Subject: Floor-cleaning robots for public buildings

Hello,

We buy for schools, clinics and town halls, and are preparing a tender for a battery robot that sweeps, scrubs and dries hard floors on its own, and dust-mops them on other days. We expect to call off 1,500 a year. Every figure here will be measured at acceptance.

It should scrub a track of at least 350 mm and dust-mop at least 450 mm, carry 17 litres of clean water and 14 litres of waste, scrub for 2.5 hours on a charge, and travel at 0.8 m/s. Two people lift it into a van, so it may weigh 50 kg dry.

Our buildings have gaps of 650 mm, corridors of 1.2 m in which it must turn round, and counters 800 mm high that it must pass under. There are 7 degree ramps, 15 mm door sills and open stairs. Floors are wet with neutral cleaner.

People will be about. Touching a foot or a glass door must stop it. The emergency stop must work even if one switch in its circuit sticks. Without power it must stay put on a ramp, yet staff must be able to push it clear with a flat battery. IEC 63327 applies.

It must fit our installed docks, which give 29 V at 15 A for 24 V batteries. At the robot's back, all 215 mm above the floor, they expect two contacts 20 mm across and 100 mm apart about the centre line, a fill inlet with a 13 mm mouth 110 mm to the robot's left, and a waste outlet with a 25 mm mouth 110 mm to its right.

Cleaners must be able to empty it and change brushes and mops without tools.

We expect a maker with its own machining, sheet-metal, welding and assembly shops, and regular suppliers of castings, forgings, mouldings, extrusions, rubber, composites, plating and electronics.

Regards,
Central Purchasing

The designer's answer:

**What the full machine weighs**

The pieces add up to an estimated 56 kg dry. The worst load is a robot refilled before its waste is drained: 56 + 17 + 14 = 87 kg, or 853 N. A 7 degree ramp then pulls with 104 N, and rolling at 2% adds 17 N, so the drive needs 121 N.

**An axle behind the rollers**

Turning round in 1.2 m asks for two driven wheels that turn the robot about its own axle. A steered, driven front wheel loses, because its motor and steering would fill the front, where the side brush and bumper belong. An axle at mid-length loses too. The tyres' inner faces are 352 mm apart and the rollers 400 mm long, so the rollers can't lie between the wheels.

From the front, the order is side brush, castor, sweeping roller, scrubbing roller, wheels, squeegee, mop. The squeegee comes after the wheels, so it also dries their tracks. The farthest point from the axle's middle is the foam on the bumper's right corner, at 517 mm: a circle of 1,034 mm.

**Wheels that hold and let go**

Each wheel is a 24 V hub motor of 5 N m on a 140 mm tyre. Two give 2 × 5 / 0.07 = 143 N, and 257 N at their 9 N m peak. At 820 degrees per second they run at 1 m/s.

Spring-applied brakes of 6 N m hold 171 N without current. A lever on each hub frees its wheel when the battery is flat; a button under the top's flap does so while there is charge.

Each wheel hangs in a trailing arm, folded from 3 mm S235, with a coil spring right over the axle. The spring is preloaded by 22 mm at about 10 N/mm, or 220 N. With two thirds of the weight on the wheels, each carries 284 N when full and sinks about 6 mm of its 15.5 mm. If the whole weight rests on both wheels, the axle sees 427 N × 41.5 mm at the arm's face. Over 222 mm³ that is 80 MPa. Even plain S235 yields only at 235 MPa, but blows at a sill come on top and have to be worked out.

**Water above, battery below**

The tanks stand side by side over the battery. Stacked, two tanks of this volume would be just as high, and the lower one couldn't be opened from above. Their floors lie 330 mm up, so waste runs down to the dock's outlet at 215 mm without a pump.

Both tanks come from one mould in rotationally moulded HDPE, 4 mm thick, with routed openings. That suits 3,000 hollow bodies a year, and asks for large radii and draft from the middle.

A 3 mm zinc-plated steel chassis carries wheels, castor and tools. Above it, shelf, bulkhead and top frame are 3 mm aluminium on four aluminium posts, to save mass high up.

**Tools that follow the floor**

The brush deck and the rear tool each hang on four links of glass-filled nylon, 118 mm long. A single hinged arm of that length would tilt the tool by 20 degrees over a 40 mm stroke; parallel links keep it level.

A self-locking 300 N actuator lifts each. Its pin runs in 40 mm slots, so a landed tool can drop 10 mm or rise 30 mm. The mop's rear edge is 203 mm behind the axle, and the foot of a 7 degree ramp lifts it by 203 × tan 7° = 25 mm. With both tanks full the tail also sinks by about 10 mm, which is more than the slots allow together, so the tools are raised before a ramp. Even then a full robot's mop, 30 mm up, rubs at the ramp's foot by about 5 mm. Raising the deck takes its own weight, about 54 N, plus 50 N from its balance spring.

The deck is one aluminium extrusion, 410 mm long, with both roller chambers, the litter ramp, the dust box's pocket and the slots for two rubber strips. A folded box would need ramp, pocket and slots added. The landed deck presses with an estimated 78 N, 39 N a roller:

- Scrubbing: 39 × 0.5 × 0.032 = 0.62 N m, against 1 N m at 500 rpm.
- Sweeping: 39 × 0.3 × 0.032 = 0.37 N m, against 0.38 N m at 1,500 rpm. This is thin and rests on a guessed friction, so the torque is to be measured, and a stronger motor fitted if it is higher.
- Side brush: at 10 N on its tufts, 10 × 0.4 × 0.07 = 0.28 N m, against 0.9 N m.

**Lifting dirty water**

Water climbs to the top of a riser 623 mm above the floor, which takes 6 kPa. At full speed the fan gives 15 kPa, but a relief valve opens at 8 kPa, which leaves 2 kPa for losses. How far the tank's walls bow and creep at that has to be worked out before release. An air valve on each of the two suction risers gives the tool in use all the suction. A float closes the air outlet when the waste tank is full.

**Seeing, touching, stopping**

A lidar looks out of a slot 208 to 241 mm up. Depth cameras, ultrasonic sensors and six drop sensors cover the rest. The front pair sees the floor 320 mm ahead of the castor's contact. On the level, 87 kg stops from 1 m/s in 87 / (2 × 171) + 0.05 = 0.30 m, with 50 ms of delay. With only clean water aboard it takes 0.26 m.

The bumper slides 2.5 mm against four springs, with a switch beside each, so a touch high or low is felt. A foam edge, 25 mm thick, runs round its front and corners from 40 to 110 mm above the floor. Two relays in series feed the drives, each held by its own contact in the stop button. The brakes' feed passes the first of these contacts and then a third.

**Skins and small parts**

At 1,500 a year the outer shells are injection moulded, 3 mm thick. Thermoforming would not form the bosses and sensor collars behind them. The shells ask for draft and a clear pull; the front shell's vents and the bumper's flanks need slides. Brackets are laser cut and bent, pins and ports turned, and blades, pads and gaskets die cut.

**Bought parts, cables and hoses**

We buy motors, actuators, castor, battery, fan, pump, valves, sensors, screen and computer. Leads fan out from the bulkhead at the front, pass the shelf and chassis through edged windows, and have slack at each lift and wheel arm. The top's leads pass a sealed gland. The two suction hoses to the lifts bend tightly, so they must be ribbed polyurethane that accepts a radius of one diameter.

**Building and servicing**

The chassis gets posts, skirts and bumper, then side brush, deck, wheels and rear tool from below. Battery, water parts, shelf and bulkhead drop in from above, then tanks, top frame, lid and top. Front shell, visor and side panels follow, and pull off with their ball studs. Rear cover, dust box and hatches go on last.

The dust box draws out behind the left hatch. Two thumb screws free the rollers, and two star knobs each free squeegee and mop. The side brush snaps onto its shaft and the squeegee's hose has a push-on cuff, so that they too come off by hand. The battery slides out to the left once that panel and one strap are off.

**Check against the brief**

- Scrubbing track: met, 400 mm. Dust-mopping: met, 500 mm.
- Clean water: not shown yet. As drawn, about 17.3 litres lie under the overflow. Tanks 10 mm lower would hold 0.6 litres less, and miss with 16.7. Moulded walls vary, and 0.9 mm more would take the spare 0.3 litres, so the first tanks are to be measured, and moulded with less powder if they miss. Waste: to be tested; the float should lift from about 14.6 litres.
- Running time: met with a new battery. With the fan at full speed it would be missed by a hair: 960 Wh / 385 W = 2.49 h with the battery run flat, and less as it ages. So the controller slows the fan until the whole robot draws 346 W: 960 × 0.9 / 346 = 2.5 h, with a tenth of the charge kept back. Pick-up at that speed is to be tested.
- Speed: met, 1 m/s.
- Dry mass: missed, about 56 kg. A 4 mm aluminium chassis, with steel pads for the hatches' magnets, must save 3.5 kg. The screws, studs, switches and bumper sleeves that pass through it have to be sized anew for the thicker sheet, and where to save about 3 kg more has to be worked out. Handholds for the two people who lift it must be added too.
- Gap: met, 585 mm over the bumper's foam. Turning: met, 1,034 mm. Height: met, 718 mm at the stop button.
- Ramp: drive and brakes are strong enough with the tools raised, 143 N against 121 N to climb, 171 N against 104 N to hold. Grip on a wet ramp is to be tested. To clear the ramp's foot, a full robot's mop needs over 35 mm of lift instead of 30, or stiffer wheel springs.
- Sills: missed from a standstill. A 15 mm edge asks 12 N m of each drive wheel, against 9 N m, and the castor asks a push of 284 × 30 / 22.5 = 379 N, against 257 N. Crossing with a run-up is to be tested. Door frames make the robot creep, so we ask the buyer: may 7 degree rubber wedges lie at the sills?
- Stairs: to be tested. Braking needs a grip well over 0.3 on wet floor, because weight shifts to the castor. Down a 7 degree ramp the brakes alone stop in time only from about 0.65 m/s, so the controller keeps it to 0.5 m/s there, and near mapped stairs too. From that speed 87 × 0.5² / (2 × 0.295) = 37 N stops it on the level, a grip under 0.1.
- Touch: to be tested in front, missed at the flanks and the back. The bumper's own travel is too short to cushion much, so the robot creeps at 0.1 m/s near obstacles. Stopping from that takes about 8 mm on the level, and 0.005 + 87 × 0.1² / (2 × (171 − 104)) = 0.0115 m down a 7 degree ramp. The bumper itself gives 2 mm after a switch has opened, so its foam edge, which lies below the front drop sensors' beams, must still have 10 of its 25 mm to give by then. A touch on flanks or mop, as the robot turns or backs, opens no switch: they need sensing edges, which aren't in the model yet.
- Stop with one stuck switch: met for the drives, by the second relay, and for the brakes, by the third contact. Fed through the first contact alone, the brakes would stay open if it stuck, until the controller closed them. Pushing with a flat battery: met, by the levers.
- Dock: places and mouths met. Charging: met, 29 V is 3.63 V for each of eight cells, which take 3.65 V, and 15 A passes a 20 A fuse. Whether the docks clear the mop, which trails 80 mm behind the contacts, is to be tested.
- Work without tools: met. The waste tank empties by a hose behind the right panel, which pulls off. A set screw would miss it for the side brush, so that has a snap-on hub. The squeegee has to come off by hand before dust-mopping.
- IEC 63327 and resistance to cleaner: to be tested.

The model that follows doesn't have the aluminium chassis yet. That holds up its release, and so do the last 3 kg, the sums for wheel arms and tank walls, the handholds, the mop's lift, the sensing edges and the buyer's answer on the sills.

design.py (build123d, millimetres) builds the pieces and their assembly, and ends with product, the parts list, where each made piece names the folder of its shop programs. Its other words: bodies: what moves as one, the first standing still; joins: how the copies of a body hold; joints: a tree, each at 0 in the pose drawn; stops: copies that meet at the end of a range; loops: pins that close a linkage; couples: gears, screws, belts and cables; followers: pushed along until they touch; rolls: how it runs on the floor; springs: their two ends; cables: drawn only; order: each copy with the way it comes from, and how far; show: about six seconds of the product at work; along: threaded on before the wire is fixed; carries: the load of its use; yearly: how many are made in a year; spec: the ratings, loads, sizes and flows of such a product; drives: what moves each axis. Part 1 of 6:

FILE: design.py
"""Autonomous floor scrubber and sweeper. It drives toward -y; its left side is +x."""
import functools
import math

from build123d import *


# ---------------------------------------------------------------- skin
WALL = 3  # all moulded shells
CORNER_R, ROOT_R = WALL / 2, WALL / 4  # inside corners between walls; roots of ribs and bosses
SEAM = 0.8  # gap between two shells
NOSE_BOW, SIDE_BOW, TAIL_BOW = 1300, 4000, 2000  # radii of front, sides and back in plan
# Plans: y of the front, half width, y of the back, front and rear corner radius, y of the widest place
BASE_PLAN = (-283, 271, 292, 110, 92, -46)
TAIL_Z, TAIL_Y = 150, 273  # above that height the base draws in to the rear cover
SHELL_PLANS = {240: (-272, 267, 268, 120, 88, -20), 560: (-238, 253, 254, 102, 80, -20)}  # by height
VISOR_PLANS = {450: (-243, 247, 250, 102, 78, -20), 640: (-231, 245, 248, 95, 78, -20)}
BRIM_PLAN = (-234, 248, 251, 98, 81, -20)  # the top ring's lower edge
CROWN_PLAN = (-168, 222, 224, 68, 78, 20)  # and its top
BULGE_Y, BULGE_R, BULGE_BLEND = -233, 60, 70  # the bumper swells over the side brush
# Round the shell from the middle of the front (0) over corner, side and corner to the middle of the back (5): its top edge, and the crease under it
SHOULDER = [(0, 449, 408), (0.25, 449, 408), (0.5, 449, 408), (0.7, 449, 408), (0.82, 450, 408), (0.92, 455, 409), (1, 464, 412), (1.1, 481, 423), (1.2, 499, 445),
            (1.3, 515, 470), (1.45, 535, 500), (1.6, 550, 522), (1.8, 562, 539), (2, 569, 547), (2.1, 573, 551), (2.25, 578, 556), (2.5, 586, 564), (2.75, 594, 572),
            (2.9, 599, 577), (3, 602, 580), (3.2, 605, 583), (3.4, 607, 585), (3.6, 608, 586), (3.8, 609, 587), (4, 609, 587), (4.2, 609, 587), (4.6, 609, 587), (5, 609, 587)]
SILL_Z, BELT_Z, SLOT_Z, SLOT_TOP = 35, 167, 208, 241  # bumper's lower edge, top of the skirts, lidar slot
BUMPER_CHAMFER = 7
BRIM_Z, CROWN_Z, BRIM_H, CROWN_BLEND = 653, 704, 8, 4  # top ring at y = 0
TOP_TILT = 1.6  # the top falls toward the front
FRONT_SEAM = ((-135, SLOT_TOP), (-121, 570))  # two points (y, z) of each upright seam
REAR_SEAM = ((178, BELT_Z), (164, 602))
SLOT_END = ((-83, BELT_Z), (-88, SLOT_TOP))
HATCH_L, HATCH_TOP, HATCH_R = 224, 116, 8
SKIRT_EDGE = [(70, SILL_Z), (95, 26), (125, 26), (155, 43), (180, 76), (205, 106), (235, 126)]  # (y, z) round the wheel
# The brow swells out of the visor in a blend: y, half widths below and above, z from, z to, corner
BROW = [(-227, 102, 80, 581, 644, 26), (-232, 88, 68, 586.5, 637, 23), (-237, 79, 61, 592.5, 629, 19), (-243, 71, 56, 599.5, 621, 14), (-250, 57, 51, 608, 613, 4)]
NOTCH = (66, 86, 178)  # in the bumper: half widths below and above, lower edge
OVAL_L, OVAL_H, OVAL_GROOVE, LENS_D = 58, 30, 2, 20  # ultrasonic inserts; wide-angle cameras
OVAL_X, OVAL_Z, LENS_Z = 125, 607, 468
SIDE_OVAL = (-57, 604)  # (y, z), on the right side only
REAR_OVAL_Z, REAR_LENS_Z = 510, 555
WINDOW_L, WINDOW_H, BROW_WINDOW_Z, POD_WINDOW_Z = 78, 13, 599.5, 188  # depth cameras
VENT_LEFT, VENT_RIGHT = (-168, 494), (-173, 367)  # (y, z): speaker; fan outlet
VENT_SLOT, VENT_PITCH = (1.8, 16.5), (4, 20.5)
BAND_SLOTS, BAND_SLOT = [(-110, 618), (150, 626)], (6, 23)
BAND_RECESS = (3, 89, 622, 1)  # from y, to y, lower edge, depth
FAR = 800  # beyond the product
DRAFT = 1
SLOPE = math.tan(math.radians(0.7))  # of level faces that run along a mould's pull


@functools.cache
def circles(front, half, rear, nose_r, tail_r, waist):
    """The five circles (centre, radius) of half a plan: front, corner, side, corner, back."""
    nose, side, tail = (Vector(0, front + NOSE_BOW), NOSE_BOW), (Vector(half - SIDE_BOW, waist), SIDE_BOW), (Vector(0, rear - TAIL_BOW), TAIL_BOW)
    return [nose, touching(nose, side, nose_r), side, touching(side, tail, tail_r), tail]


def touching(first, second, r):
    """The circle of radius r that joins two others; a negative r curves inward."""
    (a, ra), (b, rb) = first, second
    ra, rb, gap = abs(ra - r), abs(rb - r), (b - a).length
    along, way = (ra * ra - rb * rb + gap * gap) / (2 * gap), (b - a) / gap
    return a + way * along + Vector(-way.Y, way.X) * math.sqrt(ra * ra - along * along), r


def on_arc(chain, k, part, inset=0):
    """The point that lies that part of the way along the arc of circle k, between its neighbours."""
    centre, r = chain[k]
    ends = [(c - centre) * (1 if r > other else -1) for c, other in (chain[k - 1], chain[(k + 1) % len(chain)])]
    a, b = (math.atan2(v.Y, v.X) for v in ends)
    turn = a + part * ((b - a + math.pi) % math.tau - math.pi)
    return centre + Vector(math.cos(turn), math.sin(turn)) * (r - inset)


def both_sides(half):
    return half + [(Vector(-c.X, c.Y), r) for c, r in half[3:0:-1]]


def plan_wire(chain, z, inset=0):
    return Wire([Edge.make_three_point_arc(*(on_arc(chain, k, f, inset) + Vector(0, 0, z) for f in (0, 0.5, 1))) for k in range(len(chain))])


def base_chain(rear=BASE_PLAN[2]):
    chain = both_sides(circles(*BASE_PLAN[:2], rear, *BASE_PLAN[3:]))[:-1]
    side, _ = chain[-1]
    bulge = (Vector(side.X - math.sqrt((SIDE_BOW - BULGE_R) ** 2 - (BULGE_Y - side.Y) ** 2), BULGE_Y), BULGE_R)
    return chain + [bulge, touching(chain[0], bulge, -BULGE_BLEND)]


def spot(plans, u, z, inset=0):
    """The point at station u and height z of the surface through two plans; u < 0 lies on the right side."""
    k = min(int(abs(u)), 4)
    part = abs(u) - k
    part = {0: 0.5 + part / 2, 4: part / 2}.get(k, part)
    (z0, low), (z1, high) = plans.items()
    a, b = (on_arc(both_sides(circles(*p)), k, part, inset) for p in (low, high))
    p = a + (b - a) * ((z - z0) / (z1 - z0))
    return Vector(math.copysign(p.X, u), p.Y, z)


def girdle(point, rear=False):
    """A closed curve through point(u, edge, crease) of every station. It starts at the back, or for the rear shells at the front."""
    right, left = [(-u, edge, crease) for u, edge, crease in SHOULDER[:0:-1]], SHOULDER[:-1]
    stations = left + right if rear else right + left
    foot = [spot(SHELL_PLANS, u, SLOT_TOP) for u, _, _ in stations]
    run = [0]
    for a, b in zip(foot, foot[1:] + foot[:1]):
        run.append(run[-1] + (b - a).length)
    return Wire([Edge.make_spline([point(*row) for row in stations], periodic=True, parameters=run)])


def level(plans, z, inset=0):
    return lambda u, edge, crease: spot(plans, u, z, inset)


def lofted(points, rear=False):
    return Solid.make_loft([girdle(point, rear) for point in points], ruled=True)


@functools.cache
def shell_body(inset=0, rear=False):
    """The blue body up to its top edge; with an inset, the room in it, which is open above."""
    crease = lambda u, e, c: spot(SHELL_PLANS, u, c, inset)
    edge = lambda u, e, c: spot(VISOR_PLANS, u, e, inset)
    past = lambda *row: edge(*row) + (edge(*row) - crease(*row)) * 0.25
    above = [past, lambda *row: Vector(past(*row).X, past(*row).Y, CROWN_Z)] if inset else [edge, lambda u, e, c: spot(VISOR_PLANS, u, e, 30), level(VISOR_PLANS, 400, 40)]
    return lofted([level(SHELL_PLANS, BELT_Z - 20 - inset, inset), crease, *above], rear)


@functools.cache
def band_body(inset=0, rear=False):
    """The black band over the blue body; with an inset, the room in it, which is open below."""
    if inset:
        return lofted([level(VISOR_PLANS, 400, inset), level(VISOR_PLANS, CROWN_Z + 10, inset)], rear)
    edge = [lambda u, e, c, k=k: spot(VISOR_PLANS, u, e + 1.5 * SEAM, k) for k in (30, 0)]
    return lofted([level(VISOR_PLANS, 670, 40), *edge, level(VISOR_PLANS, CROWN_Z)], rear)


@functools.cache
def bumper_body(inset=0):
    """The front of the black base, with the chamfer under the lidar slot."""
    top = SLOT_Z + 6 + inset
    lean = BUMPER_CHAMFER * (top - BELT_Z) / (SLOT_Z - BELT_Z)
    return Solid.make_loft([plan_wire(base_chain(), z, inset + k) for z, k in ((10 - inset, 0), (BELT_Z, 0), (top, lean))], ruled=True)


@functools.cache
def skirt_body(inset=0):
    """The rear of the black base, with its tail."""
    top = BELT_Z + 2 + inset
    rear = BASE_PLAN[2] + (TAIL_Y - BASE_PLAN[2]) * (top - TAIL_Z + inset * 0.45) / (BELT_Z - TAIL_Z)
    return Solid.make_loft([plan_wire(base_chain(), 0, inset), plan_wire(base_chain(), TAIL_Z - inset * 0.45, inset), plan_wire(base_chain(rear + inset * 0.5), top, inset)], ruled=True)


def brow_body(inset=0):
    """The hood over the upper depth camera."""
    wires = []
    for y, below, above, z0, z1, r in BROW:
        with BuildSketch(Plane.XZ.offset(-y - 1.35 * inset)) as cut:
            Polygon((-below, z0), (below, z0), (above, z1), (-above, z1), align=None)
            fillet(cut.vertices().group_by(Axis.Y)[-1], r)
            fillet(cut.vertices().group_by(Axis.Y)[0], r / 12)
        wires.append(cut.sketch.wire())
    return Solid.make_loft(wires)


# ---------------------------------------------------------------- frame
T, BEND_R = 3, 3.5  # sheet of the frame and its inside bend radius
THIN, THIN_R = 2, 2  # sheet of small brackets
CHASSIS_Z = 160  # underside
DECK_TOP = CHASSIS_Z + T
CHASSIS_X, CHASSIS_FRONT, CHASSIS_REAR = 250, -255, 268  # outsides of its flanges
POST_W, POST_D, POST_X, POST_YS = 25, 15, 220.5, (-100, 140)
POST_IN, POST_OUT, POST_FRONT = POST_X - POST_W / 2, POST_X + POST_W / 2, POST_YS[0] - POST_D / 2
SHELF_Z, SHELF_FRONT, SHELF_REAR = 319, -242, 240
SHELF_TOP = SHELF_Z + T
TOP_Z, TOP_FRONT, TOP_SIDE, TOP_REAR = 637, -203, 228, 232  # top frame: underside, outsides of its flanges
# Where screws hold the shells: points on the outsides of the frame
BOSS_D, PILOT_D = 8.4, 3.35  # for 4.2 mm thread-forming screws
# The bumper slides on six sleeves in the chassis' front flange. Four springs hold it forward with 26 N, and a switch stands beside each, so that a touch high or low opens one
# Its seams are flush and the hatches span them, so its travel is short: a foam edge cushions a touch, and the robot creeps at 0.1 m/s wherever lidar, cameras or ultrasonic sensors find something near
BUMPER_TRAVEL, BUMPER_GAP, BUMPER_SPRING_L = 2.5, 3, 12  # BUMPER_GAP: the seam behind it is opened for the travel
GUIDE_HIGH, GUIDE_LOW, FLANGE_LOW, CASTOR_GAP = 145, 58, 45, 110  # the flange reaches down on both sides of the castor's swing
SPRUNG_GUIDES = [(x, CHASSIS_FRONT, z) for x in (-135, 135) for z in (GUIDE_HIGH, GUIDE_LOW)]
BUMPER_GUIDES = SPRUNG_GUIDES + [(x, CHASSIS_FRONT, GUIDE_HIGH) for x in (-45, 45)]
BUMPER_SEATS = [(x, y - BUMPER_TRAVEL, z) for x, y, z in BUMPER_GUIDES]
BUMPER_STOPS = BUMPER_SEATS[4:] + [(s * x, CHASSIS_FRONT - BUMPER_TRAVEL, z) for s in (-1, 1) for x, z in ((45, 112), (70, GUIDE_LOW))]
SWITCH_X, SWITCH_HIGH, SWITCH_LOW, SWITCH_THREAD = 109, 138, 62, 12
SWITCHES = {f"{level} {side} switch": (s * SWITCH_X, CHASSIS_FRONT, z) for level, z in (("upper", SWITCH_HIGH), ("lower", SWITCH_LOW)) for side, s in (("right", -1), ("left", 1))}
BUMPER_SWITCHES = list(SWITCHES.values())
BUMPER_PADS = [(x, y - BUMPER_SPRING_L, z) for x, y, z in SPRUNG_GUIDES + BUMPER_SWITCHES]
SKIRT_SEATS = [(CHASSIS_X, y, z) for y, z in ((-60, 145), (40, 145), (140, 145), (100, 108))]
TAIL_SEATS = [(x, CHASSIS_REAR, 140) for x in (-135, 135)]
CATCH_D, CATCH_RISE = 10, 3  # visor, front shell and side panels pull off: their ball studs sit in catches, and their bosses stand that far from the frame
FRONT_CATCHES = [(x, SHELF_FRONT, SHELF_Z - 16) for x in (-120, -50, 50, 120)]
PANEL_CATCHES = [(POST_OUT, y, z) for y in POST_YS for z in (260, 490)]
VISOR_CATCHES = [(s * x, TOP_FRONT, z) for s in (-1, 1) for x, z in ((170, 608), (80, 574))]
FRONT_SEATS, VISOR_SEATS = ([(x, y - CATCH_RISE, z) for x, y, z in catches] for catches in (FRONT_CATCHES, VISOR_CATCHES))
PANEL_SEATS = [(x + CATCH_RISE, y, z) for x, y, z in PANEL_CATCHES]
BAND_SEATS = [(TOP_SIDE, y, 612) for y in (-8, 110)]
REAR_BAND_SEATS = [(x, TOP_REAR, 615) for x in (-55, 55)]
COVER_SEATS = [(x, y, z) for x in (-140, 140) for y, z in ((SHELF_REAR, SHELF_Z - 17), (TOP_REAR, 578))]
MAGNET_SEATS = [(CHASSIS_X, y, 107) for y in (-104, 104)]  # y from the middle of the hatch
LINER_SEATS = [(x, POST_FRONT, 224) for x in (-POST_X, POST_X)]
LINER_NOSE = (40, -190)  # the slot's back wall runs from here to the posts
POD_Y = -266
LIDAR_Y, LIDAR_D = -228, 58
DOCK_Y, DOCK_Z = 254, 215  # the wells in the rear cover that hold the dock's contacts and ports
CONTACTS, DRAIN_PORT, FILL_PORT = [(x, DOCK_Y, DOCK_Z) for x in (-50, 50)], (-110, DOCK_Y, DOCK_Z), (110, DOCK_Y, DOCK_Z)
CONTACT_D, PORT_D, PORT_THREAD, DRAIN_PORT_D, DRAIN_THREAD = 20, 24, 16, 40, 32
CHARGE_SOCKET, SOCKET_D, SOCKET_THREAD = (0, DOCK_Y, 262), 26, 20  # for the hand charger
LIGHT_L, LIGHT_H, LIGHT_Z = 120, 14, 460
HINGE_X, HINGE_Y, HINGE_Z, HINGE_W = 120, 259, 654, 26  # the lid's hinges: two leaves side by side


def mirrored(points):
    return [(-x, y, z) for x, y, z in points]


# ---------------------------------------------------------------- features that many pieces share
X, Y, Z = Vector(1, 0, 0), Vector(0, 1, 0), Vector(0, 0, 1)


def facing(at, way):
    """The plane at a point that faces that way; its x lies level."""
    way = Vector(way)
    return Plane(Vector(at), X if abs(way.X) < 0.9 else Y, way)


def rod(at, way, d, length, draft=0):
    """A cylinder from a point along a way; with draft it widens as it goes."""
    if draft:
        return Solid.make_cone(d / 2, d / 2 + length * math.tan(math.radians(draft)), length, facing(at, way))
    return Solid.make_cylinder(d / 2, length, facing(at, way))


def brick(x0, x1, y0, y1, z0, z1):
    return Solid.make_box(abs(x1 - x0), abs(y1 - y0), abs(z1 - z0), Plane((min(x0, x1), min(y0, y1), min(z0, z1))))


def outline(points, plane=Plane.XY):
    """A face through (u, v) corners; (u, v, r) is rounded."""
    with BuildSketch(plane) as sketch:
        Polygon(*[p[:2] for p in points], align=None)
        for u, v, r in (p for p in points if len(p) == 3):
            fillet(sketch.vertices().sort_by_distance((u, v, 0))[0], r)
    return sketch.sketch.face()


def across(points, x0=-FAR, x1=FAR):
    """The prism along x of a (y, z) outline."""
    return Solid.extrude(outline(points, Plane.YZ.offset(x0)), X * (x1 - x0))


def along(points, y0=-FAR, y1=FAR):
    """The prism along y of an (x, z) outline."""
    return Solid.extrude(outline(points, Plane.XZ.offset(-y0)), Y * (y1 - y0))


def upright(points, z0, z1):
    """The prism along z of an (x, y) outline."""
    return Solid.extrude(outline(points, Plane.XY.offset(z0)), Z * (z1 - z0))


def rounded_bar(at, way, length, height, r, depth, draft=0):
    """A rectangle with round corners (a slot, if r is half its height) drawn out along a way; with draft it widens as it goes."""
    with BuildSketch(facing(at, way)) as sketch:
        if r < min(length, height) / 2:
            RectangleRounded(length, height, r)
        else:
            SlotOverall(max(length, height), min(length, height), rotation=90 * (height > length))
    face = sketch.sketch.face()
    return Solid.extrude_taper(face, Vector(way) * depth, -draft) if draft else Solid.extrude(face, Vector(way) * depth)


def slot(at, way, length, height, depth, draft=0):
    return rounded_bar(at, way, length, height, min(length, height) / 2, depth, draft)


def symmetric(half):
    """An outline from its half on the + side."""
    return [*half, *[(-p[0], *p[1:]) for p in half[::-1]]]


def holes(points, way, d, depth=T):
    """Bores from the points along a way."""
    return [rod(Vector(at) - Vector(way), way, d, depth + 2) for at in points]


def grid(xs, ys, z, at=(0, 0)):
    return [(at[0] + x, at[1] + y, z) for x in xs for y in ys]


def pair(size):
    """Both ends of a size that lies about zero."""
    return -size / 2, size / 2


def strip(line, t=T, r=BEND_R):
    """The corners of a bent sheet's section: one face follows the line, the thickness lies to its left."""
    points = [Vector(p) for p in line]
    ways = [(b - a).normalized() for a, b in zip(points, points[1:])]
    near, far = [], []
    for p, a, b in zip(points, [ways[0], *ways], [*ways, ways[-1]]):
        q = p + Z.cross(a + b) * (t / (1 + a.dot(b)))
        turn = a.cross(b).Z
        radii = ((), ()) if abs(turn) < 1e-6 else ((r + t,), (r,)) if turn > 0 else ((r,), (r + t,))
        near.append((p.X, p.Y, *radii[0]))
        far.append((q.X, q.Y, *radii[1]))
    return near + far[::-1]


def turned(profile):
    """The solid of an (r, z) outline about z."""
    return Solid.revolve(outline(profile, Plane.XZ), 360, Axis.Z)


def hexagon(at, way, flats, length):
    with BuildSketch(facing(at, way)) as sketch:
        RegularPolygon(flats / 2, 6, major_radius=False)
    return Solid.extrude(sketch.sketch.face(), Vector(way) * length)


def reach(body, at, way):
    """How far it is from a point inside a body to its surface."""
    return min(d for p, _ in body.find_intersection_points(Axis(at, way)) if (d := (p - Vector(at)).dot(way)) > 0)


def seam(line, z, shift=0):
    """The point (y, z) of an upright seam at that height."""
    (y0, z0), (y1, z1) = line
    return y0 + (y1 - y0) * (z - z0) / (z1 - z0) + shift, z


def brim(y):
    """The point (y, z) of the black band's top edge."""
    return y, BRIM_Z - SEAM + y * math.tan(math.radians(TOP_TILT))


def inside_corners(part):
    """The edges where two faces of a piece meet in a sharp inside corner."""
    sides = {}
    for face in part.faces():
        for edge in face.edges():
            sides.setdefault(edge, []).append(face)
    normals = {edge: [face.normal_at(edge @ 0.5) for face in faces] for edge, faces in sides.items() if len(faces) == 2}
    return ShapeList(edge for edge, (a, b) in normals.items() if a.get_angle(b) > 44 and a.cross(b).dot(edge % 0.5) < 0)


def blunt(body, way, r):
    """A body with the edges of the end that faces that way rounded."""
    return body.fillet(r, body.faces().sort_by(Axis((0, 0, 0), way))[-1].edges())


def shell_of(outer, room, keep, seats=(), way=None, inside=(), r=0):
    """A moulded shell: what the outline keeps of the wall between a body and its room, with screw bosses that stand on the seats; r rounds its inside corners."""
    bosses = [rod(at, way, BOSS_D, reach(room, at, way) + 10, DRAFT / 2) for at in seats]
    with BuildPart() as shell:
        add(outer)
        add(keep, mode=Mode.INTERSECT)
        add(room.cut(*bosses, *inside) if bosses or inside else room, mode=Mode.SUBTRACT)
        if r:
            fillet(inside_corners(shell.part), r)
        if seats:
            add([rod(at, way, PILOT_D, reach(room, at, way) - 0.5, -DRAFT / 2) for at in seats], mode=Mode.SUBTRACT)
    return shell.part


# ---------------------------------------------------------------- shells
HALF = SEAM / 2
COLLAR, COLLAR_WALL, COLLAR_R = 9, 2, 1  # round each sensor, behind the shell


@functools.cache
def vent(at, side):
    """Eleven staggered columns of slots."""
    (y, z), (pitch, rise) = at, VENT_PITCH
    places = [(y + (i - 5) * pitch, z + k * rise) for i in range(11) for k in ((-1, 0, 1) if i % 2 else (-0.5, 0.5))]
    start = {v: side * (reach(shell_body(WALL), (0, v, z), X * side) - 5) for v in {v for v, _ in places}}
    return [slot((start[v], v, w), X * side, *VENT_SLOT, 15) for v, w in places]


def shell_foot(y):
    """The point (y, z) of the front shell's lower edge."""
    return y, SLOT_TOP + (y - FRONT_SEAM[0][0]) * SLOPE


HEEL_Y, SHUT_OFF = -152, 3  # behind that y the lower edge rises at the angle on which the mould shuts


def front_shell_keep():
    heel = shell_foot(HEEL_Y)[1] + (FRONT_SEAM[0][0] - HEEL_Y) * math.tan(math.radians(SHUT_OFF))
    return across([shell_foot(-FAR), shell_foot(HEEL_Y), seam(FRONT_SEAM, heel, -HALF), seam(FRONT_SEAM, FAR, -HALF), (-FAR, FAR)])


# Two tongues stand up behind the visor, which holds them on their props
TONGUE_X, TONGUE_W, TONGUE_Y, TONGUE_ROOT, TONGUE_TOP = 92, 16, -232.5, 449.3, 472


def tongue(x):
    y, z = TONGUE_Y, TONGUE_ROOT
    return across([(y - 6.1, z - 3.1), (y - 6.1, z), (y - 3.1, z + 0.1), (y - 1.8, TONGUE_TOP), (y, TONGUE_TOP), (y, z - 3)], x - TONGUE_W / 2, x + TONGUE_W / 2)


def make_front_shell():
    with BuildPart() as shell:
        add(shell_of(shell_body(), shell_body(WALL), front_shell_keep(), FRONT_SEATS, -Y))
        add(vent(VENT_LEFT, 1) + vent(VENT_RIGHT, -1), mode=Mode.SUBTRACT)
        add([tongue(x) for x in pair(2 * TONGUE_X)])
    return shell.part


@functools.cache
def make_left_panel():
    keep = across([seam(FRONT_SEAM, SLOT_TOP, HALF), (*seam(SLOT_END, SLOT_TOP, HALF), 3), seam(SLOT_END, BELT_Z + SEAM, HALF), seam(REAR_SEAM, BELT_Z + SEAM, -HALF),
                   seam(REAR_SEAM, FAR, -HALF), seam(FRONT_SEAM, FAR, HALF)], 0)
    return shell_of(shell_body(), shell_body(WALL), keep, PANEL_SEATS, X)


def make_right_panel():
    return mirror(make_left_panel(), Plane.YZ)


def cover_foot(y):
    """The point (y, z) of the rear cover's lower edge."""
    return y, BELT_Z + SEAM + (TAIL_Y - y) * SLOPE


def sensor_at(body, at, way):
    """Where a sensor's face lies on a body, from a point inside it."""
    return Vector(at) + way * reach(body, at, way)


def collar(face, way, length, height):
    return plug(face - way * (WALL + COLLAR), way, length + 2 * COLLAR_WALL, height + 2 * COLLAR_WALL, 30)


SEAT_DEPTH, SEAT_STEP, SEAT_R = 6, 2.4, 0.4  # SEAT_R: the corner of a seat, inside the gap round what lies in it


def plug(at, way, length, height, depth, draft=0.8):
    return slot(at, way, length, height, depth, draft) if length > height else rod(at, way, length, depth, draft)


def socket(face, way, length, height):
    """The hole in a collar; its step bears a push on the sensor."""
    inner = plug(face - way * (WALL + COLLAR + 4), way, length - SEAT_STEP, height - SEAT_STEP, WALL + COLLAR + 4 - SEAT_DEPTH)
    return inner.fuse(blunt(plug(face - way * SEAT_DEPTH, way, length - 0.1, height - 0.1, 20), -way, SEAT_R))


@functools.cache
def rear_fittings():
    """Face, length and height of the ultrasonic insert, the camera and the tail light"""
    return [(sensor_at(shell_body(0, True), (0, TOP_REAR, z), Y), l, h) for z, l, h in ((REAR_OVAL_Z, OVAL_L, OVAL_H), (REAR_LENS_Z, LENS_D, LENS_D), (LIGHT_Z, LIGHT_L, LIGHT_H))]


WELLS = [(COVER_SEATS, 10, 4.5), (CONTACTS, CONTACT_D + 1, 6.4), ([FILL_PORT], PORT_D + 1, PORT_THREAD + 0.4),  # places, bore, hole in the floor
         ([DRAIN_PORT], DRAIN_PORT_D + 1, DRAIN_THREAD + 0.4), ([CHARGE_SOCKET], SOCKET_D + 1, SOCKET_THREAD + 0.4)]


def rear_wells():
    return [blunt(rod(Vector(at) + Y * WALL, Y, d, 50, DRAFT), -Y, SEAT_R).fuse(rod(at, Y, hole, WALL)) for places, d, hole in WELLS for at in places]


def rear_cover_keep():
    return across([seam(REAR_SEAM, cover_foot(REAR_SEAM[0][0])[1], HALF), cover_foot(FAR), (FAR, FAR), seam(REAR_SEAM, FAR, HALF)])


def make_rear_cover():
    inside = [rod(at, Y, d + 5, 50, DRAFT) for places, d, _ in WELLS for at in places] + [collar(f, Y, l, h) for f, l, h in rear_fittings()]
    with BuildPart() as cover:
        add(shell_of(shell_body(0, True), shell_body(WALL, True), rear_cover_keep(), inside=inside, r=COLLAR_R))
        add(rear_wells() + [socket(f, Y, l, h) for f, l, h in rear_fittings()], mode=Mode.SUBTRACT)
    return cover.part


@functools.cache
def visor_fittings():
    """Face, length and height of the two ultrasonic inserts and the camera."""
    return [(sensor_at(band_body(WALL), (x, -200, z), -Y) - Y * WALL, l, h) for x, z, l, h in ((OVAL_X, OVAL_Z, OVAL_L, OVAL_H), (-OVAL_X, OVAL_Z, OVAL_L, OVAL_H), (0, LENS_Z, LENS_D, LENS_D))]


def brow_window():
    return slot((0, -225, BROW_WINDOW_Z), -Y, WINDOW_L, WINDOW_H, 40, DRAFT)


def make_visor():
    keep = across([(-FAR, 0), seam(FRONT_SEAM, 0, -HALF), brim(seam(FRONT_SEAM, BRIM_Z, -HALF)[0]), brim(-FAR)])
    with BuildPart() as visor:
        add(shell_of(band_body() + brow_body(), band_body(WALL) + brow_body(WALL), keep, VISOR_SEATS, -Y, [collar(f, -Y, l, h) for f, l, h in visor_fittings()], COLLAR_R))
        add([socket(f, -Y, l, h) for f, l, h in visor_fittings()], mode=Mode.SUBTRACT)
        add(brow_window(), mode=Mode.SUBTRACT)
    return visor.part


def side_fitting():
    return sensor_at(band_body(WALL), (200, *SIDE_OVAL), X) + X * WALL


def side_band(oval):
    keep = across([seam(FRONT_SEAM, 500, HALF), seam(REAR_SEAM, 500, -HALF), brim(seam(REAR_SEAM, BRIM_Z, -HALF)[0]), brim(seam(FRONT_SEAM, BRIM_Z, HALF)[0])], 0)
    y0, y1, z, depth = BAND_RECESS
    with BuildPart() as band:
        add(shell_of(band_body(), band_body(WALL), keep, BAND_SEATS, X, [collar(side_fitting(), X, OVAL_L, OVAL_H)] * oval, COLLAR_R * oval))
        add(across([(y0, FAR), (y0, z, 4), (y1, z + 2, 4), (y1, FAR)], 200) - band_body(depth), mode=Mode.SUBTRACT)
        add([rounded_bar((200, y, z), X, *BAND_SLOT, 1, 60) for y, z in BAND_SLOTS], mode=Mode.SUBTRACT)
        if oval:
            add(socket(side_fitting(), X, OVAL_L, OVAL_H), mode=Mode.SUBTRACT)
    return band.part


def make_left_band():
    return side_band(oval=False)


def make_right_band():
    return mirror(side_band(oval=True), Plane.YZ)


def rear_band_keep():
    return across([seam(REAR_SEAM, 500, HALF), (FAR, 500), brim(FAR), brim(seam(REAR_SEAM, BRIM_Z, HALF)[0])])


def make_rear_band():
    with BuildPart() as band:
        add(shell_of(band_body(0, True), band_body(WALL, True), rear_band_keep(), REAR_BAND_SEATS, Y))
        add([rounded_bar((x, 230, HINGE_Z + 10), Y, 2 * HINGE_W + 4, 38, 2, 30) for x in (-HINGE_X, HINGE_X)], mode=Mode.SUBTRACT)
    return band.part


HATCH_Y, HATCH_GAP, BUMPER_END = BASE_PLAN[5], 1.2, SLOT_END[0][0] + HALF - BUMPER_GAP


def hatch_outline(gap):
    y0, y1, top = HATCH_Y - HATCH_L / 2 - gap, HATCH_Y + HATCH_L / 2 + gap, HATCH_TOP + gap
    return [(y0, SILL_Z - 20 * gap), (y1, SILL_Z - 20 * gap), (y1, top, HATCH_R + gap), (y0, top, HATCH_R + gap)]


def bumper_edges(y):
    """The points (y, z) of the bumper's lower and upper edge."""
    run = (y - SLOT_END[0][0]) * SLOPE
    return (y, SILL_Z + run / 2 + 0.5), (y, SLOT_Z + run / 2)


def notch_outline(gap=0):
    below, above, z = NOTCH
    lean = (above - below) / (SLOT_Z - z)
    return symmetric([(below + gap * (1.2 - lean), z - gap), (above + gap * 1.2 + 10 * lean, SLOT_Z + 10)])


def hatch_in_bumper():
    return across([(y + HATCH_GAP - BUMPER_GAP, *rest) for y, *rest in hatch_outline(HATCH_GAP)])


def make_bumper():
    y, room = BUMPER_END, bumper_body(WALL)
    keep = across([bumper_edges(-FAR)[0], bumper_edges(y)[0], (y, BELT_Z), bumper_edges(seam(SLOT_END, SLOT_Z, HALF - BUMPER_GAP)[0])[1], bumper_edges(-FAR)[1]])
    # Crossed ribs seat the springs, press the switches and meet the chassis
    ribs = [rounded_bar(at, -Y, *size, 0.3, reach(room, at, -Y) + 10, DRAFT / 2) for at in BUMPER_PADS + BUMPER_STOPS for size in ((14, 1.4), (1.4, 14))]
    with BuildPart() as bumper:
        add(shell_of(bumper_body(), room, keep, BUMPER_SEATS, -Y, ribs))
        add(hatch_in_bumper(), mode=Mode.SUBTRACT)
        add(along(notch_outline(), -FAR, -250), mode=Mode.SUBTRACT)
    return bumper.part


FOAM_T, FOAM_LOW, FOAM_TOP = 25, 40, 110


def make_bumper_foam():
    """Wraps the bumper's front and corners, below the drop sensors' beams; its ends slope off before the hatches."""
    with BuildPart() as foam:
        add(Solid.extrude(Face(plan_wire(base_chain(), FOAM_LOW, -FOAM_T)), Z * (FOAM_TOP - FOAM_LOW)))
        add(bumper_body(), mode=Mode.SUBTRACT)
        add(upright(symmetric([(FAR, -FAR), (300, -200), (280, -170)]), 0, FAR), mode=Mode.INTERSECT)
    return foam.part


SLEEVE_L, SLEEVE_FLANGE, SLEEVE_BORE = T + BUMPER_TRAVEL, 1.5, 4.3
SLEEVE = [(2.7, -SLEEVE_L), (3, 0.3 - SLEEVE_L), (3, 0), (5, 0), (5, SLEEVE_FLANGE)]
BUMPER_SPRING_D, BUMPER_SPRING_WIRE, BUMPER_SPRING_COILS, BUMPER_SPRING_FREE = 12.5, 1, 4, 16


def make_bumper_sleeve():
    """Screwed onto a boss of the bumper; its flange is the front stop."""
    with BuildPart() as sleeve:
        add(turned([(SLEEVE_BORE / 2, -SLEEVE_L), *SLEEVE, (SLEEVE_BORE / 2, SLEEVE_FLANGE)]))
    return sleeve.part


def coil(d, wire, length):
    with BuildPart() as spring:
        Cylinder(d / 2, length, align=(Align.CENTER, Align.CENTER, Align.MIN))
        Hole(d / 2 - wire)
    return spring.part


def make_bumper_spring():
    return coil(BUMPER_SPRING_D, BUMPER_SPRING_WIRE, BUMPER_SPRING_L)


SKIRT_END = 176  # x of the seam between a skirt and the tail


def skirt_keep(x0, x1):
    with BuildSketch(Plane.YZ.offset(x0)) as side:
        with BuildLine():
            Spline(*SKIRT_EDGE, tangents=((1, -0.5), (1, 0.15)))
            y = SLOT_END[0][0] + HALF
            Polyline(SKIRT_EDGE[-1], (300, SKIRT_EDGE[-1][1] + 4), (300, BELT_Z), (y, BELT_Z), (y, SILL_Z), SKIRT_EDGE[0])
        make_face()
    return Solid.extrude(side.sketch.face(), X * (x1 - x0))


@functools.cache
def make_left_skirt():
    with BuildPart() as skirt:
        add(shell_of(skirt_body(), skirt_body(WALL), skirt_keep(SKIRT_END + HALF, FAR), SKIRT_SEATS, X))
        add(across(hatch_outline(HATCH_GAP)), mode=Mode.SUBTRACT)
    return skirt.part


def make_right_skirt():
    return mirror(make_left_skirt(), Plane.YZ)


TAIL_LOW = SKIRT_EDGE[-1][1] + 3


def make_tail():
    return shell_of(skirt_body(), skirt_body(WALL), brick(HALF - SKIRT_END, SKIRT_END - HALF, 200, FAR, TAIL_LOW, BELT_Z), TAIL_SEATS, Y, r=CORNER_R)


MAGNET_D, MAGNET_H = 10, 3


def make_hatch():
    """Built about the middle of its length, so that one piece serves both sides."""
    half, r = BASE_PLAN[1], SIDE_BOW
    with BuildPart() as hatch:
        with BuildSketch(Plane.XY.offset(SILL_Z)):
            with Locations((half - r, 0)):
                Circle(r)
                Circle(r - WALL, mode=Mode.SUBTRACT)
            with Locations((half, 0)):
                Rectangle(40, HATCH_L + 20, mode=Mode.INTERSECT)
        extrude(amount=HATCH_TOP)
        add(across([(y - HATCH_Y, *rest) for y, *rest in hatch_outline(0)]), mode=Mode.INTERSECT)
        for at in MAGNET_SEATS:  # tubes with a step that carries the magnet
            add(rod(at, X, MAGNET_D + 3.6, half - CHASSIS_X - WALL, DRAFT / 2))
            add([rod(at, X, MAGNET_D + 0.1, MAGNET_H), rod(at, X, MAGNET_D - 2, half - CHASSIS_X - WALL - 1.5, -DRAFT / 2)], mode=Mode.SUBTRACT)
    return hatch.part


def liner_wall(shift=0):
    """The (x, y) outline of all that lies before the slot's back wall, or before a face that far behind it."""
    y, (nose_x, nose_y), end = POST_FRONT - WALL + shift, LINER_NOSE, seam(SLOT_END, SLOT_Z)[0] - 1 + shift
    k = shift * 0.3
    return symmetric([(300, -320), (300, end), (264 - k, end), (240 - k, y), (200 - k, y), (nose_x - k, nose_y + shift, 30 - shift)])


def slot_wedge(grow=0):
    """The slot's height, which opens toward the front; grow adds to floor and ceiling."""
    y, open_by = SLOT_END[0][0], (FAR + SLOT_END[0][0]) * SLOPE
    return across([(y + 10, SLOT_Z - grow), (y + 10, SLOT_TOP + 1 + grow), (-FAR, SLOT_TOP + 1 + grow + open_by), (-FAR, SLOT_Z - grow - open_by)])


def pod(gap, y, draft):
    """The notch's outline, drawn forward from y; with draft it widens as it goes."""
    length = 30
    ends = ((gap, y), (gap + length * math.tan(math.radians(draft)), y - length))
    return Solid.make_loft([outline(notch_outline(k), Plane.XZ.offset(-v)).outer_wire() for k, v in ends], ruled=True)


def pod_cheek(side):
    """Runs from an end of the pod's lip down to the corner of the notch."""
    (below, _, low), top = NOTCH, SLOT_Z - 4
    sections = [(POD_Y + 1, below - 5, low + 1.5, 1.3), (POD_Y - 7, below + 2.5, top - 3, 1)]  # y, foot (x, z), half the thickness
    return Solid.make_loft([Wire.make_polygon([(side * (x + k), y, z) for x, z, k in ((*foot, -t), (*foot, t), (below + 3.5, top, t), (below + 3.5, top, -t))]) for y, *foot, t in sections], ruled=True)


def make_slot_liner():
    """Floor, back wall and ceiling of the lidar slot, with the pod of the lower depth camera."""
    middle, fit = (SLOT_Z + SLOT_TOP) / 2, WALL + HALF
    rim_low = Solid.extrude(Face(plan_wire(base_chain(), NOTCH[2] - 10, fit + BUMPER_CHAMFER)), Z * (SLOT_Z + 13 - NOTCH[2]))
    set_back = Pos(0, BUMPER_TRAVEL, 0)  # room for the bumper's travel
    rim_low &= set_back * rim_low
    rim_high = Solid.extrude(Face(plan_wire(both_sides(circles(*SHELL_PLANS[240])), SLOT_Z + 2, fit + 0.8)), Z * 50)
    front, room = upright(liner_wall(WALL), 150, 260), (slot_wedge() & upright(liner_wall(), 150, 260)).solid()
    with BuildPart() as liner:
        add(slot_wedge(WALL) & front & rim_low)
        add(slot_wedge(WALL) & front & rim_high)
        add(pod(WALL, POD_Y + WALL, -DRAFT) & (set_back * bumper_body(fit)) & brick(-FAR, FAR, -FAR, 0, 0, SLOT_Z - 3))
        y, z = POD_Y + WALL, SLOT_Z - 5.4
        add(across([(y - 1, z - 3), (y, z - 3), (y, z, CORNER_R), (y + 4, z + 0.3), (y - 1, z + 1)], *pair(2 * NOTCH[0] - 8)))  # a cove between the pod's back and the floor
        add(blunt(pod(0, POD_Y, DRAFT), Y, ROOT_R), mode=Mode.SUBTRACT)
        add(across([(POD_Y + 1, SLOT_Z - 7), (POD_Y - 8, SLOT_Z - 5.5, 1.2), (POD_Y - 8, SLOT_Z - 2.5, 1.2), (POD_Y + 1, SLOT_Z - 2.3)], -NOTCH[0] - 6, NOTCH[0] + 6))  # lip over the camera
        add([pod_cheek(side) for side in (-1, 1)])
        add(room.fillet(CORNER_R, room.edges().filter_by(lambda e: abs(e.center().X) < 290 and e.center().Y > -300).filter_by(Axis.Z, reverse=True)), mode=Mode.SUBTRACT)
        add(slot((0, POD_Y - 1, POD_WINDOW_Z), Y, WINDOW_L, WINDOW_H + 2, 5), mode=Mode.SUBTRACT)
        r = LIDAR_D / 2 + 1
        add(upright([(-r - 2, -300), (r + 2, -300), (r, LIDAR_Y + r, r - 1), (-r, LIDAR_Y + r, r - 1)], middle, 260), mode=Mode.SUBTRACT)
        notch = symmetric([(DROP_NOTCH / 2 + 1, -300), (DROP_NOTCH / 2, DROP_Y + 4, 4)])  # for the beams of the front drop sensors
        add([Pos(x, 0) * upright(notch, middle, 260) for x in pair(2 * DROP_X)], mode=Mode.SUBTRACT)
        add([rod(at, -Y, 4.5, WALL) for at in LINER_SEATS], mode=Mode.SUBTRACT)
    return liner.part


# ---------------------------------------------------------------- top: it opens on two hinges at the back to reach the tanks
TOP = Location((0, 0, CROWN_Z), (TOP_TILT, 0, 0))  # the plane of the top panel, in which its pieces are built
PANEL_T, LAND = 3, 9.5
RING_UNDER = -PANEL_T - WALL  # the underside of the deck that carries panel and screen
SCREEN_L, SCREEN_W, SCREEN_Y, SCREEN_RIM = 360, 215, 35, 5
STOP_Y, STOP_D, STOP_H, STOP_HOLE, STOP_TRAVEL = -111, 33, 17, 22, 3
FLAP_L, FLAP_FRONT, FLAP_REAR, FLAP_R, FLAP_NAIL = 116, 156, 200, 5.5, 3.5
FLAP_AXIS, PEG_D, PEG_L = (0, FLAP_FRONT + FLAP_R, -FLAP_R), 4, 5
WELL_DEPTH, POWER_AT, RELEASE_AT, POWER_HOLE = 26, (28, 180), (-28, 180), 16
HINGE_AXIS = (TOP.inverse() * Pos(0, HINGE_Y, HINGE_Z)).position  # in the top's plane
LEAF_LOW, LEAF_HIGH, LEAF_HOLES = TOP_Z + T - HINGE_Z, 36, (-59, -63, -88)  # from the axis: faces of the two leaves, y of their screws
LEAF_STUDS = [(x - HINGE_W / 2 + k, HINGE_Y + LEAF_HOLES[0], TOP_Z) for x in pair(2 * HINGE_X) for k in pair(14)]
MOVING_LEAF_SCREWS = [(x + HINGE_W / 2 + k, HINGE_AXIS.Y + y, HINGE_AXIS.Z + LEAF_HIGH) for x in pair(2 * HINGE_X) for k in pair(14) for y in LEAF_HOLES[1:]]
# A sliding stay on each side ends the top's swing
TOP_SWING, STAY_X, STAY_L, STAY_W, STAY_PIVOT, STAY_Z, STAY_SEAT = 75, 229, 185, 16, (123, -37), TOP_Z + 17, -20  # STAY_X: the arm's outer face; STAY_PIVOT: (y, z) in the top's plane
STAY_SCREWS = [(s * x, STAY_PIVOT[0] + y, STAY_SEAT) for s in (1, -1) for x in (186, 204) for y in pair(18)]
STAY_WELL, WELL_FLOOR = 9, 2.5  # the brackets are screwed on from above, in wells that the top panel covers
FOOT_H, FEET = 3, grid(pair(340), [-135], TOP_Z + T)  # the shut top rests on these


def crown_wire(z, inset):
    return plan_wire(both_sides(circles(*CROWN_PLAN)), z, inset)


def brim_wire(z, inset):
    return plan_wire(both_sides(circles(*BRIM_PLAN)), BRIM_Z - CROWN_Z + z, inset)


def flap_well(grow=0):
    """The well under the flap, which holds the power button and the button that releases the brakes."""
    front, rear = FLAP_FRONT - 0.5, FLAP_REAR - 4
    return rounded_bar((0, (front + rear) / 2, -WELL_DEPTH - grow), Z, FLAP_L + 1 + 2 * grow, rear - front + 2 * grow, 1 + grow, WELL_DEPTH - 2 + grow, DRAFT / 2)


def ring_openings():
    """All that is sunk or cut into the ring from above."""
    recess = blunt(Solid.extrude(Face(crown_wire(-PANEL_T, LAND)), Z * 10), -Z, SEAT_R)
    seats = rounded_bar((0, FLAP_AXIS[1], FLAP_AXIS[2] - PEG_D / 2 - 0.1), Z, FLAP_L + 2 * PEG_L + 1, PEG_D + 0.3, 0.5, 6, DRAFT / 2)
    window = rounded_bar((0, SCREEN_Y, RING_UNDER), Z, SCREEN_L - 2 * SCREEN_RIM + 2, SCREEN_W - 2 * SCREEN_RIM + 2, 4, 6)
    access = [rod((x, (TOP.inverse() * Pos(x, y, CROWN_Z)).position.Y, RING_UNDER), Z, 11, WALL + 1) for x, y, _ in LEAF_STUDS]  # for the socket spanner
    access += [rod(Vector(p) + Z * WELL_FLOOR, Z, STAY_WELL, -STAY_SEAT, DRAFT).fuse(rod(p, Z, M4, WELL_FLOOR)) for p in STAY_SCREWS]
    buttons = [rod((*at, -WELL_DEPTH - WELL_FLOOR), Z, POWER_HOLE + 0.2, 5) for at in (POWER_AT, RELEASE_AT)]
    return [recess, blunt(flap_well(), -Z, ROOT_R), seats, window, rod((0, STOP_Y, RING_UNDER), Z, STOP_HOLE + 14, 6), *buttons, *access]


def ring_room(grow=0):
    return Solid.make_loft([brim_wire(-1, WALL - grow), brim_wire(BRIM_H - 1.5, WALL + 0.3 - grow), crown_wire(grow - WALL, 1.4 - grow)], ruled=True)


def make_top_ring():
    under = RING_UNDER
    with BuildPart() as ring:
        add(Solid.make_loft([brim_wire(0, 0), brim_wire(BRIM_H, 0.2), crown_wire(0, 0)], ruled=True))
        fillet(ring.faces().sort_by(Axis.Z)[-1].edges(), CROWN_BLEND)
        add(ring_room(), mode=Mode.SUBTRACT)
        add(Solid.extrude(Face(crown_wire(under, LAND - 2.5)), Z * (WALL + 1)))
        add(flap_well(WELL_FLOOR))
        fillet(inside_corners(ring.part), CORNER_R)
        add([rounded_bar((x, FLAP_AXIS[1], -10), Z, 9, 9, 1, 5, DRAFT) for x in pair(FLAP_L + 7)])
        ribs = [rounded_bar((x, y + 55, z + 1), Z, 1.6, 126, 0.3, -WALL - z, DRAFT / 2) for x, y, z in MOVING_LEAF_SCREWS[1::2]]
        ribs += [rounded_bar((x, y, z + 1), Z, 56, 1.6, 0.3, -WALL - z, DRAFT / 2) for x, y, z in STAY_SCREWS if abs(x) > 200]
        add([rib & ring_room(1) for rib in ribs])  # they tie the bosses to the sloping wall
        add([rod(p, Z, STAY_WELL + 4, under - STAY_SEAT + 1, DRAFT) for p in STAY_SCREWS])
        for x, y, z in MOVING_LEAF_SCREWS:
            add(rod((x, y, z), Z, BOSS_D, under - z + 1, DRAFT / 2))
            add(rod((x, y, z), Z, PILOT_D, under - z, -DRAFT / 2), mode=Mode.SUBTRACT)
        for x, y, z in FEET:  # hollow legs
            foot = (TOP.inverse() * Pos(x, y, z + FOOT_H)).position
            add(rod(foot, Z, 11, under - foot.Z + 1, DRAFT / 2))
            add(rod(foot, Z, 8, under - foot.Z, -DRAFT / 2), mode=Mode.SUBTRACT)
        add(ring_openings(), mode=Mode.SUBTRACT)
    return ring.part


def make_top_panel():
    with BuildPart() as panel:
        extrude(Face(crown_wire(-PANEL_T, LAND + 0.5)), amount=PANEL_T, dir=Z)
        with BuildSketch():
            with Locations((0, SCREEN_Y)):
                RectangleRounded(SCREEN_L + 1, SCREEN_W + 1, 2)
            with Locations((0, (FLAP_FRONT - 0.5 + FLAP_REAR + FLAP_NAIL) / 2)):
                RectangleRounded(FLAP_L + 1, FLAP_REAR + FLAP_NAIL - FLAP_FRONT + 0.5, 0.5)
            with Locations((0, STOP_Y)):
                Circle(STOP_HOLE / 2 + 0.15)
        extrude(amount=-PANEL_T, mode=Mode.SUBTRACT)
    return panel.part


def make_flap():
    (_, y, z), half = FLAP_AXIS, FLAP_L / 2
    with BuildPart() as flap:
        add(across([(FLAP_FRONT, z - 0.5), (FLAP_FRONT, 0, FLAP_R), (FLAP_REAR, 0, 1), (FLAP_REAR, -PANEL_T), (y + 12, -PANEL_T), (y + 4, z - 3), (y - 2, z - 3)], *pair(FLAP_L)))
        add(along(symmetric([(half - 0.1, z - 5), (half, z), (half - 0.1, 0)])), mode=Mode.INTERSECT)
        add(across([(FLAP_FRONT + 2.5, z), (FLAP_FRONT + 2.5, -PANEL_T, 2.4), (y + 14, -PANEL_T), (y + 14, z - 5), (FLAP_FRONT + 2.3, z - 5)]) & along(symmetric([(half - 2.3, z - 5), (half - 2.5, 0)])), mode=Mode.SUBTRACT)
        add([rod((side * (FLAP_L / 2 - 1), y, z), X * side, PEG_D, PEG_L + 1) for side in (-1, 1)])
    return flap.part


def stay_ends(swing):
    """The stay's pivot on the top, and the y of its slider, with the top that far open."""
    hinge = Vector(0, HINGE_Y, HINGE_Z)
    pivot = hinge + ((TOP * Pos(0, *STAY_PIVOT)).position - hinge).rotate(Axis.X, -swing)
    return pivot, pivot.Y - math.sqrt(STAY_L ** 2 - (pivot.Z - STAY_Z) ** 2)


STAY_PIN_D, STAY_PLAY = 8, 0.5

def make_left_rail():
    """Lies under both post screws; the slot's rear end is the stop."""
    z, face, r = TOP_Z + T, STAY_X + STAY_PLAY + THIN, (STAY_PIN_D + STAY_PLAY) / 2
    (front, rear), shut, end = POST_YS, stay_ends(0)[1] - 2, stay_ends(TOP_SWING)[1] - STAY_PLAY / 2
    with BuildPart() as rail:
        add(along(strip([(POST_X - 6.5, z), (face, z), (face, STAY_Z + 8.5)], THIN, THIN_R), front - 10, rear + 10))
        add(slot((POST_X, (shut + end) / 2, STAY_Z), X, end - shut + 2 * r, 2 * r, 20), mode=Mode.SUBTRACT)
        add(holes(grid([POST_X], POST_YS, z), Z, M5, THIN), mode=Mode.SUBTRACT)
    return rail.part


def make_right_rail():
    return mirror(make_left_rail(), Plane.YZ)


def make_stay_arm():
    """Lies along x from its pivot."""
    with BuildPart() as arm:
        with BuildSketch():
            with Locations((STAY_L / 2, 0)):
                SlotCenterToCenter(STAY_L, STAY_W)
            Circle(STAY_PIN_D / 2 + 0.15, mode=Mode.SUBTRACT)
            with Locations((STAY_L, 0)):
                Circle(3.1, mode=Mode.SUBTRACT)
        extrude(amount=THIN / 2, both=True)
    return arm.part


BRACKET_X = STAY_X - THIN - STAY_PLAY


def make_stay_bracket():
    """In the top's plane, about its pivot's y."""
    z, half = STAY_PIVOT[1], 16
    with BuildPart() as bracket:
        add(along(strip([(BRACKET_X, z - 9), (BRACKET_X, STAY_SEAT), (STAY_SCREWS[0][0] - 8, STAY_SEAT)], THIN, THIN_R), -half, half))
        add(across(symmetric([(half, STAY_SEAT), (half, z - 9, 10)])), mode=Mode.INTERSECT)
        add(holes([(BRACKET_X, 0, z)], -X, 6.2, THIN) + nut_holes("Stay bracket"), mode=Mode.SUBTRACT)
    return bracket.part


# ---------------------------------------------------------------- layout of the inside
BEND = BEND_R + T  # what a bend takes from a sheet's flat
M3, M4, M5, M6 = 3.4, 4.5, 5.5, 6.6  # clearance holes
CLINCH = {4: (5.4, 7.9), 5: (6.4, 8.7)}  # self-clinching nuts: hole, body
CLINCH_H, STANDOFF_HOLE = 2, 4.2
PITCHES = {3: 0.5, 4: 0.7, 5: 0.8, 6: 1}
# Wheels: each hangs in a trailing arm, which a preloaded coil spring holds down on its stop
AXLE_Y, TRACK, TYRE_D, TYRE_W = 146, 404, 140, 52
AXLE_Z, AXLE_D, AXLE_FLATS = TYRE_D / 2, 14, 12
ARM_X, ARM_W, ARM_L, ARM_TOP, ARM_SWING = 138, 45, 60, 26, 15  # ARM_TOP: over the axle
ARM_Y, STOP_ARM, PIN_D, BUSH_D, BUSH_FLANGE = AXLE_Y - ARM_L, 32, 10, 12, 1
CHEEK_T, CHEEK_R = 4, 4
HANGER_W = ARM_W + 2 * (BUSH_FLANGE + 0.35 + CHEEK_T)
SPRING_D, SPRING_WIRE, SPRING_COILS, SPRING_L, SPRING_FREE = 29, 3.5, 9, CHASSIS_Z - AXLE_Z - ARM_TOP, 86
BUFFER_D, BUFFER_H = 20, 15
HANGER_HOLES = grid(pair(22), (0, STOP_ARM), 0)
# Lifts: brush deck and rear tool each hang on four links, drawn raised. They land after LIFT; the actuator's pin runs on down its slots, and they follow the floor by their weight,
LIFT, STROKE, LINK_L, LINK_W, LINK_ZS, PIVOT_D, PIVOT_L = 30, 40, 118, 9.6, (117, 143), 8, 10
LINK_EYE, ROD_D, ROD_EYE_W = 13.4, 12, 12.6
HAT_YS, HAT_W, HAT_L, HAT_Z, HAT_PIVOT = (-198, 110), 144, 76, 100, -20
HAT_HOLES = grid(pair(176), pair(48), 0)
YOKE_YS, YOKE_L = tuple(y + HAT_PIVOT + LINK_L for y in HAT_YS), 40
LUG_HOLES, LUG_H, FLOAT_H, FLOAT_TRAVEL = grid([21], pair(20), 0), 24, 58, STROKE
YOKE_HOLES = LUG_HOLES + mirrored(LUG_HOLES)
EYE_LOW, EYE_HIGH = HAT_Z + T + FLOAT_H, SHELF_Z - LUG_H
CASTOR_D, CASTOR_W, CASTOR_TRAIL, CASTOR_HOLES = 75, 32, 25, grid(pair(51.5), pair(61.5), 0)
BRUSH_AT, BRUSH_D, BRUSH_FACE = (-195, -212), 160, 62
BRUSH_HOLES, BRUSH_MOTOR_HOLES = grid(pair(24), [44], 0), grid(pair(19.8), pair(19.8), 0)  # PCD 28
# Two look down before the drive wheels, and two behind them
DROP_H, DROP_PITCH, DROP_TILT, DROP_X, DROP_Y, DROP_Z, DROP_NOTCH = 12, 20, 45, 85, -240, 254, 24
DROP_UP = Vector(0, math.sin(math.radians(DROP_TILT)), math.cos(math.radians(DROP_TILT)))  # from a front sensor's face to its back
DROP_BACK = Vector(0, DROP_Y, DROP_Z) + DROP_UP * DROP_H
DROP_BRACKET_HOLES = grid(pair(16), [SHELF_FRONT + T], SHELF_Z - 17)
SIDE_DROPS, REAR_DROPS = grid(pair(468), [-134], CHASSIS_Z), grid(pair(220), [212], CHASSIS_Z)
BALANCE_AT = (135, -81)  # of the spring that levels the brush deck
SERVICE_NOTCH = (-116, 53, 124)  # in the side flanges, behind the hatches: y from, y to, top
# A strap holds each end of the battery down. With the left panel and the left strap off, the battery slides out over the skirt; what crosses its way hangs in clips under the shelf
BATTERY_W, BATTERY_L, BATTERY_H, BATTERY_Y, STRAP_W, STRAP_LIP = 260, 190, 135, 17, 60, 50
BATTERY_PAD, BATTERY_GAP = 6, 4.3  # foam under the strap: free and fitted
LANE_Z, LANE_X, LANE_CLIPS, FEED_LANE = SHELF_Z - 7, 138, (-30, 85), ((84, 162), (-80, -110))  # middle of the leads, y of their clips; ends of the feed hose's run
BAR_FLATS = 12  # two pillars prop the shelf and hold the battery between them
PILLARS = [(s * 35, BATTERY_Y + s * (BATTERY_L / 2 + BAR_FLATS / 2 + 0.5), DECK_TOP) for s in (-1, 1)]
STRAP_HOLES = grid(pair(BATTERY_W + 30), pair(26), DECK_TOP, (0, BATTERY_Y))
WATER_Z, FILTER_AT, PUMP_AT, VALVE_AT, DRAIN_AT = DECK_TOP + 25, (180, 162), (-30, -148), (60, -148), (DRAIN_PORT[0], 170)  # the filter stands behind the battery, pump and valve before it
WATER_PARTS = {"Water filter": FILTER_AT, "Pump": PUMP_AT, "Water valve": VALVE_AT}
WATER_HOLES = [p for at in WATER_PARTS.values() for p in grid([0], pair(54), DECK_TOP, at)] + grid(pair(64), [0], DECK_TOP, DRAIN_AT)
CAMERA_L, CAMERA_H, CAMERA_D, CAMERA_HOLES = 84, 18, 20, pair(45)
POD_HOLES = grid(pair(30), [-226], DECK_TOP)
POST_HOLES = grid(pair(13), [0], 0)
# Tanks: one moulding serves both; the waste tank stands on the right
TANK_W, TANK_L, TANK_WALL, TANK_X, TANK_Y = 205, 329, 4, 104.5, 61.5
PAD_W, PAD_T, PAD_FITTED = 35, 12, 8.5  # foam pads press each tank up against the top frame, and take up 3 mm of its height either way
TANK_Z = SHELF_TOP + PAD_FITTED
TANK_H = TOP_Z - TANK_Z
MOUTH_W, MOUTH_L, MOUTH_R, MOUTH_Y = 144, 240, 20, 45  # the waste tank's opening
PIPE_D, PIPE_HOLE, PIPES = 32, 40, [(-150, 140), (-62, 140)]  # risers from deck and squeegee
FITTING_HOLE, FILL_FITTING, FEED_FITTING = 18, (FILL_PORT[0], 150), (176, 180)
OVERFLOW, OVERFLOW_TOP = (46, 160), TOP_Z - 9  # a standpipe in the clean tank, whose hose ends under the chassis
DRAIN_D, DRAIN_BORE, DRAIN_FITTING, HAND_FITTING = 25, 19, (DRAIN_PORT[0], 186), (-168, 80)  # the waste tank drains into the dock, or by a hose behind the right panel
# One clip holds that hose under the shelf. The cock on its free end is parked mouth up in a second, on the rear post, and pulls out to a bucket or a floor drain
CLIP_REACH, HOSE_CLIP, COCK_CLIP = 36, (HAND_FITTING[0], -8, SHELF_TOP), (-226, POST_YS[1] - POST_D / 2, 272)
OUTLET_Z, COCK_AT = SHELF_Z - CLIP_REACH, Vector(COCK_CLIP) - Y * CLIP_REACH
LEVEL_SENSORS = [(-172, -60), (172, -60)]
FILLER_AT, FILLER_D, NECK_HOLE, FUNNEL_D, FUNNEL_H, CAP_SEAT = (TANK_X, 100), 70, 76, 126, 36, 3
GLAND_AT, GLAND_THREAD, GLAND_H = (32, -158, TOP_Z + T), 25, 30  # the top's four leads pass the top frame in a sealed gland
GLAND_HOLES = grid(pair(7), pair(7), 0)
LID_STUDS = grid(pair(204), (-25, 115), TOP_Z, (-TANK_X, 0))
FAN_AT, FAN_D, FAN_H, FAN_Z, MOUNT_H = (-125, -170), 100, 97, SHELF_TOP + 15, 15
FAN_FEET = [(FAN_AT[0] + 58 * math.cos(math.radians(a)), FAN_AT[1] + 58 * math.sin(math.radians(a)), SHELF_TOP) for a in (10, 130, 250)]
DOME_AT, AIR_Z = (FAN_AT[0], -35), TOP_Z + 30
STUB_AT, SQUEEGEE_Y = (-180, -24), 248
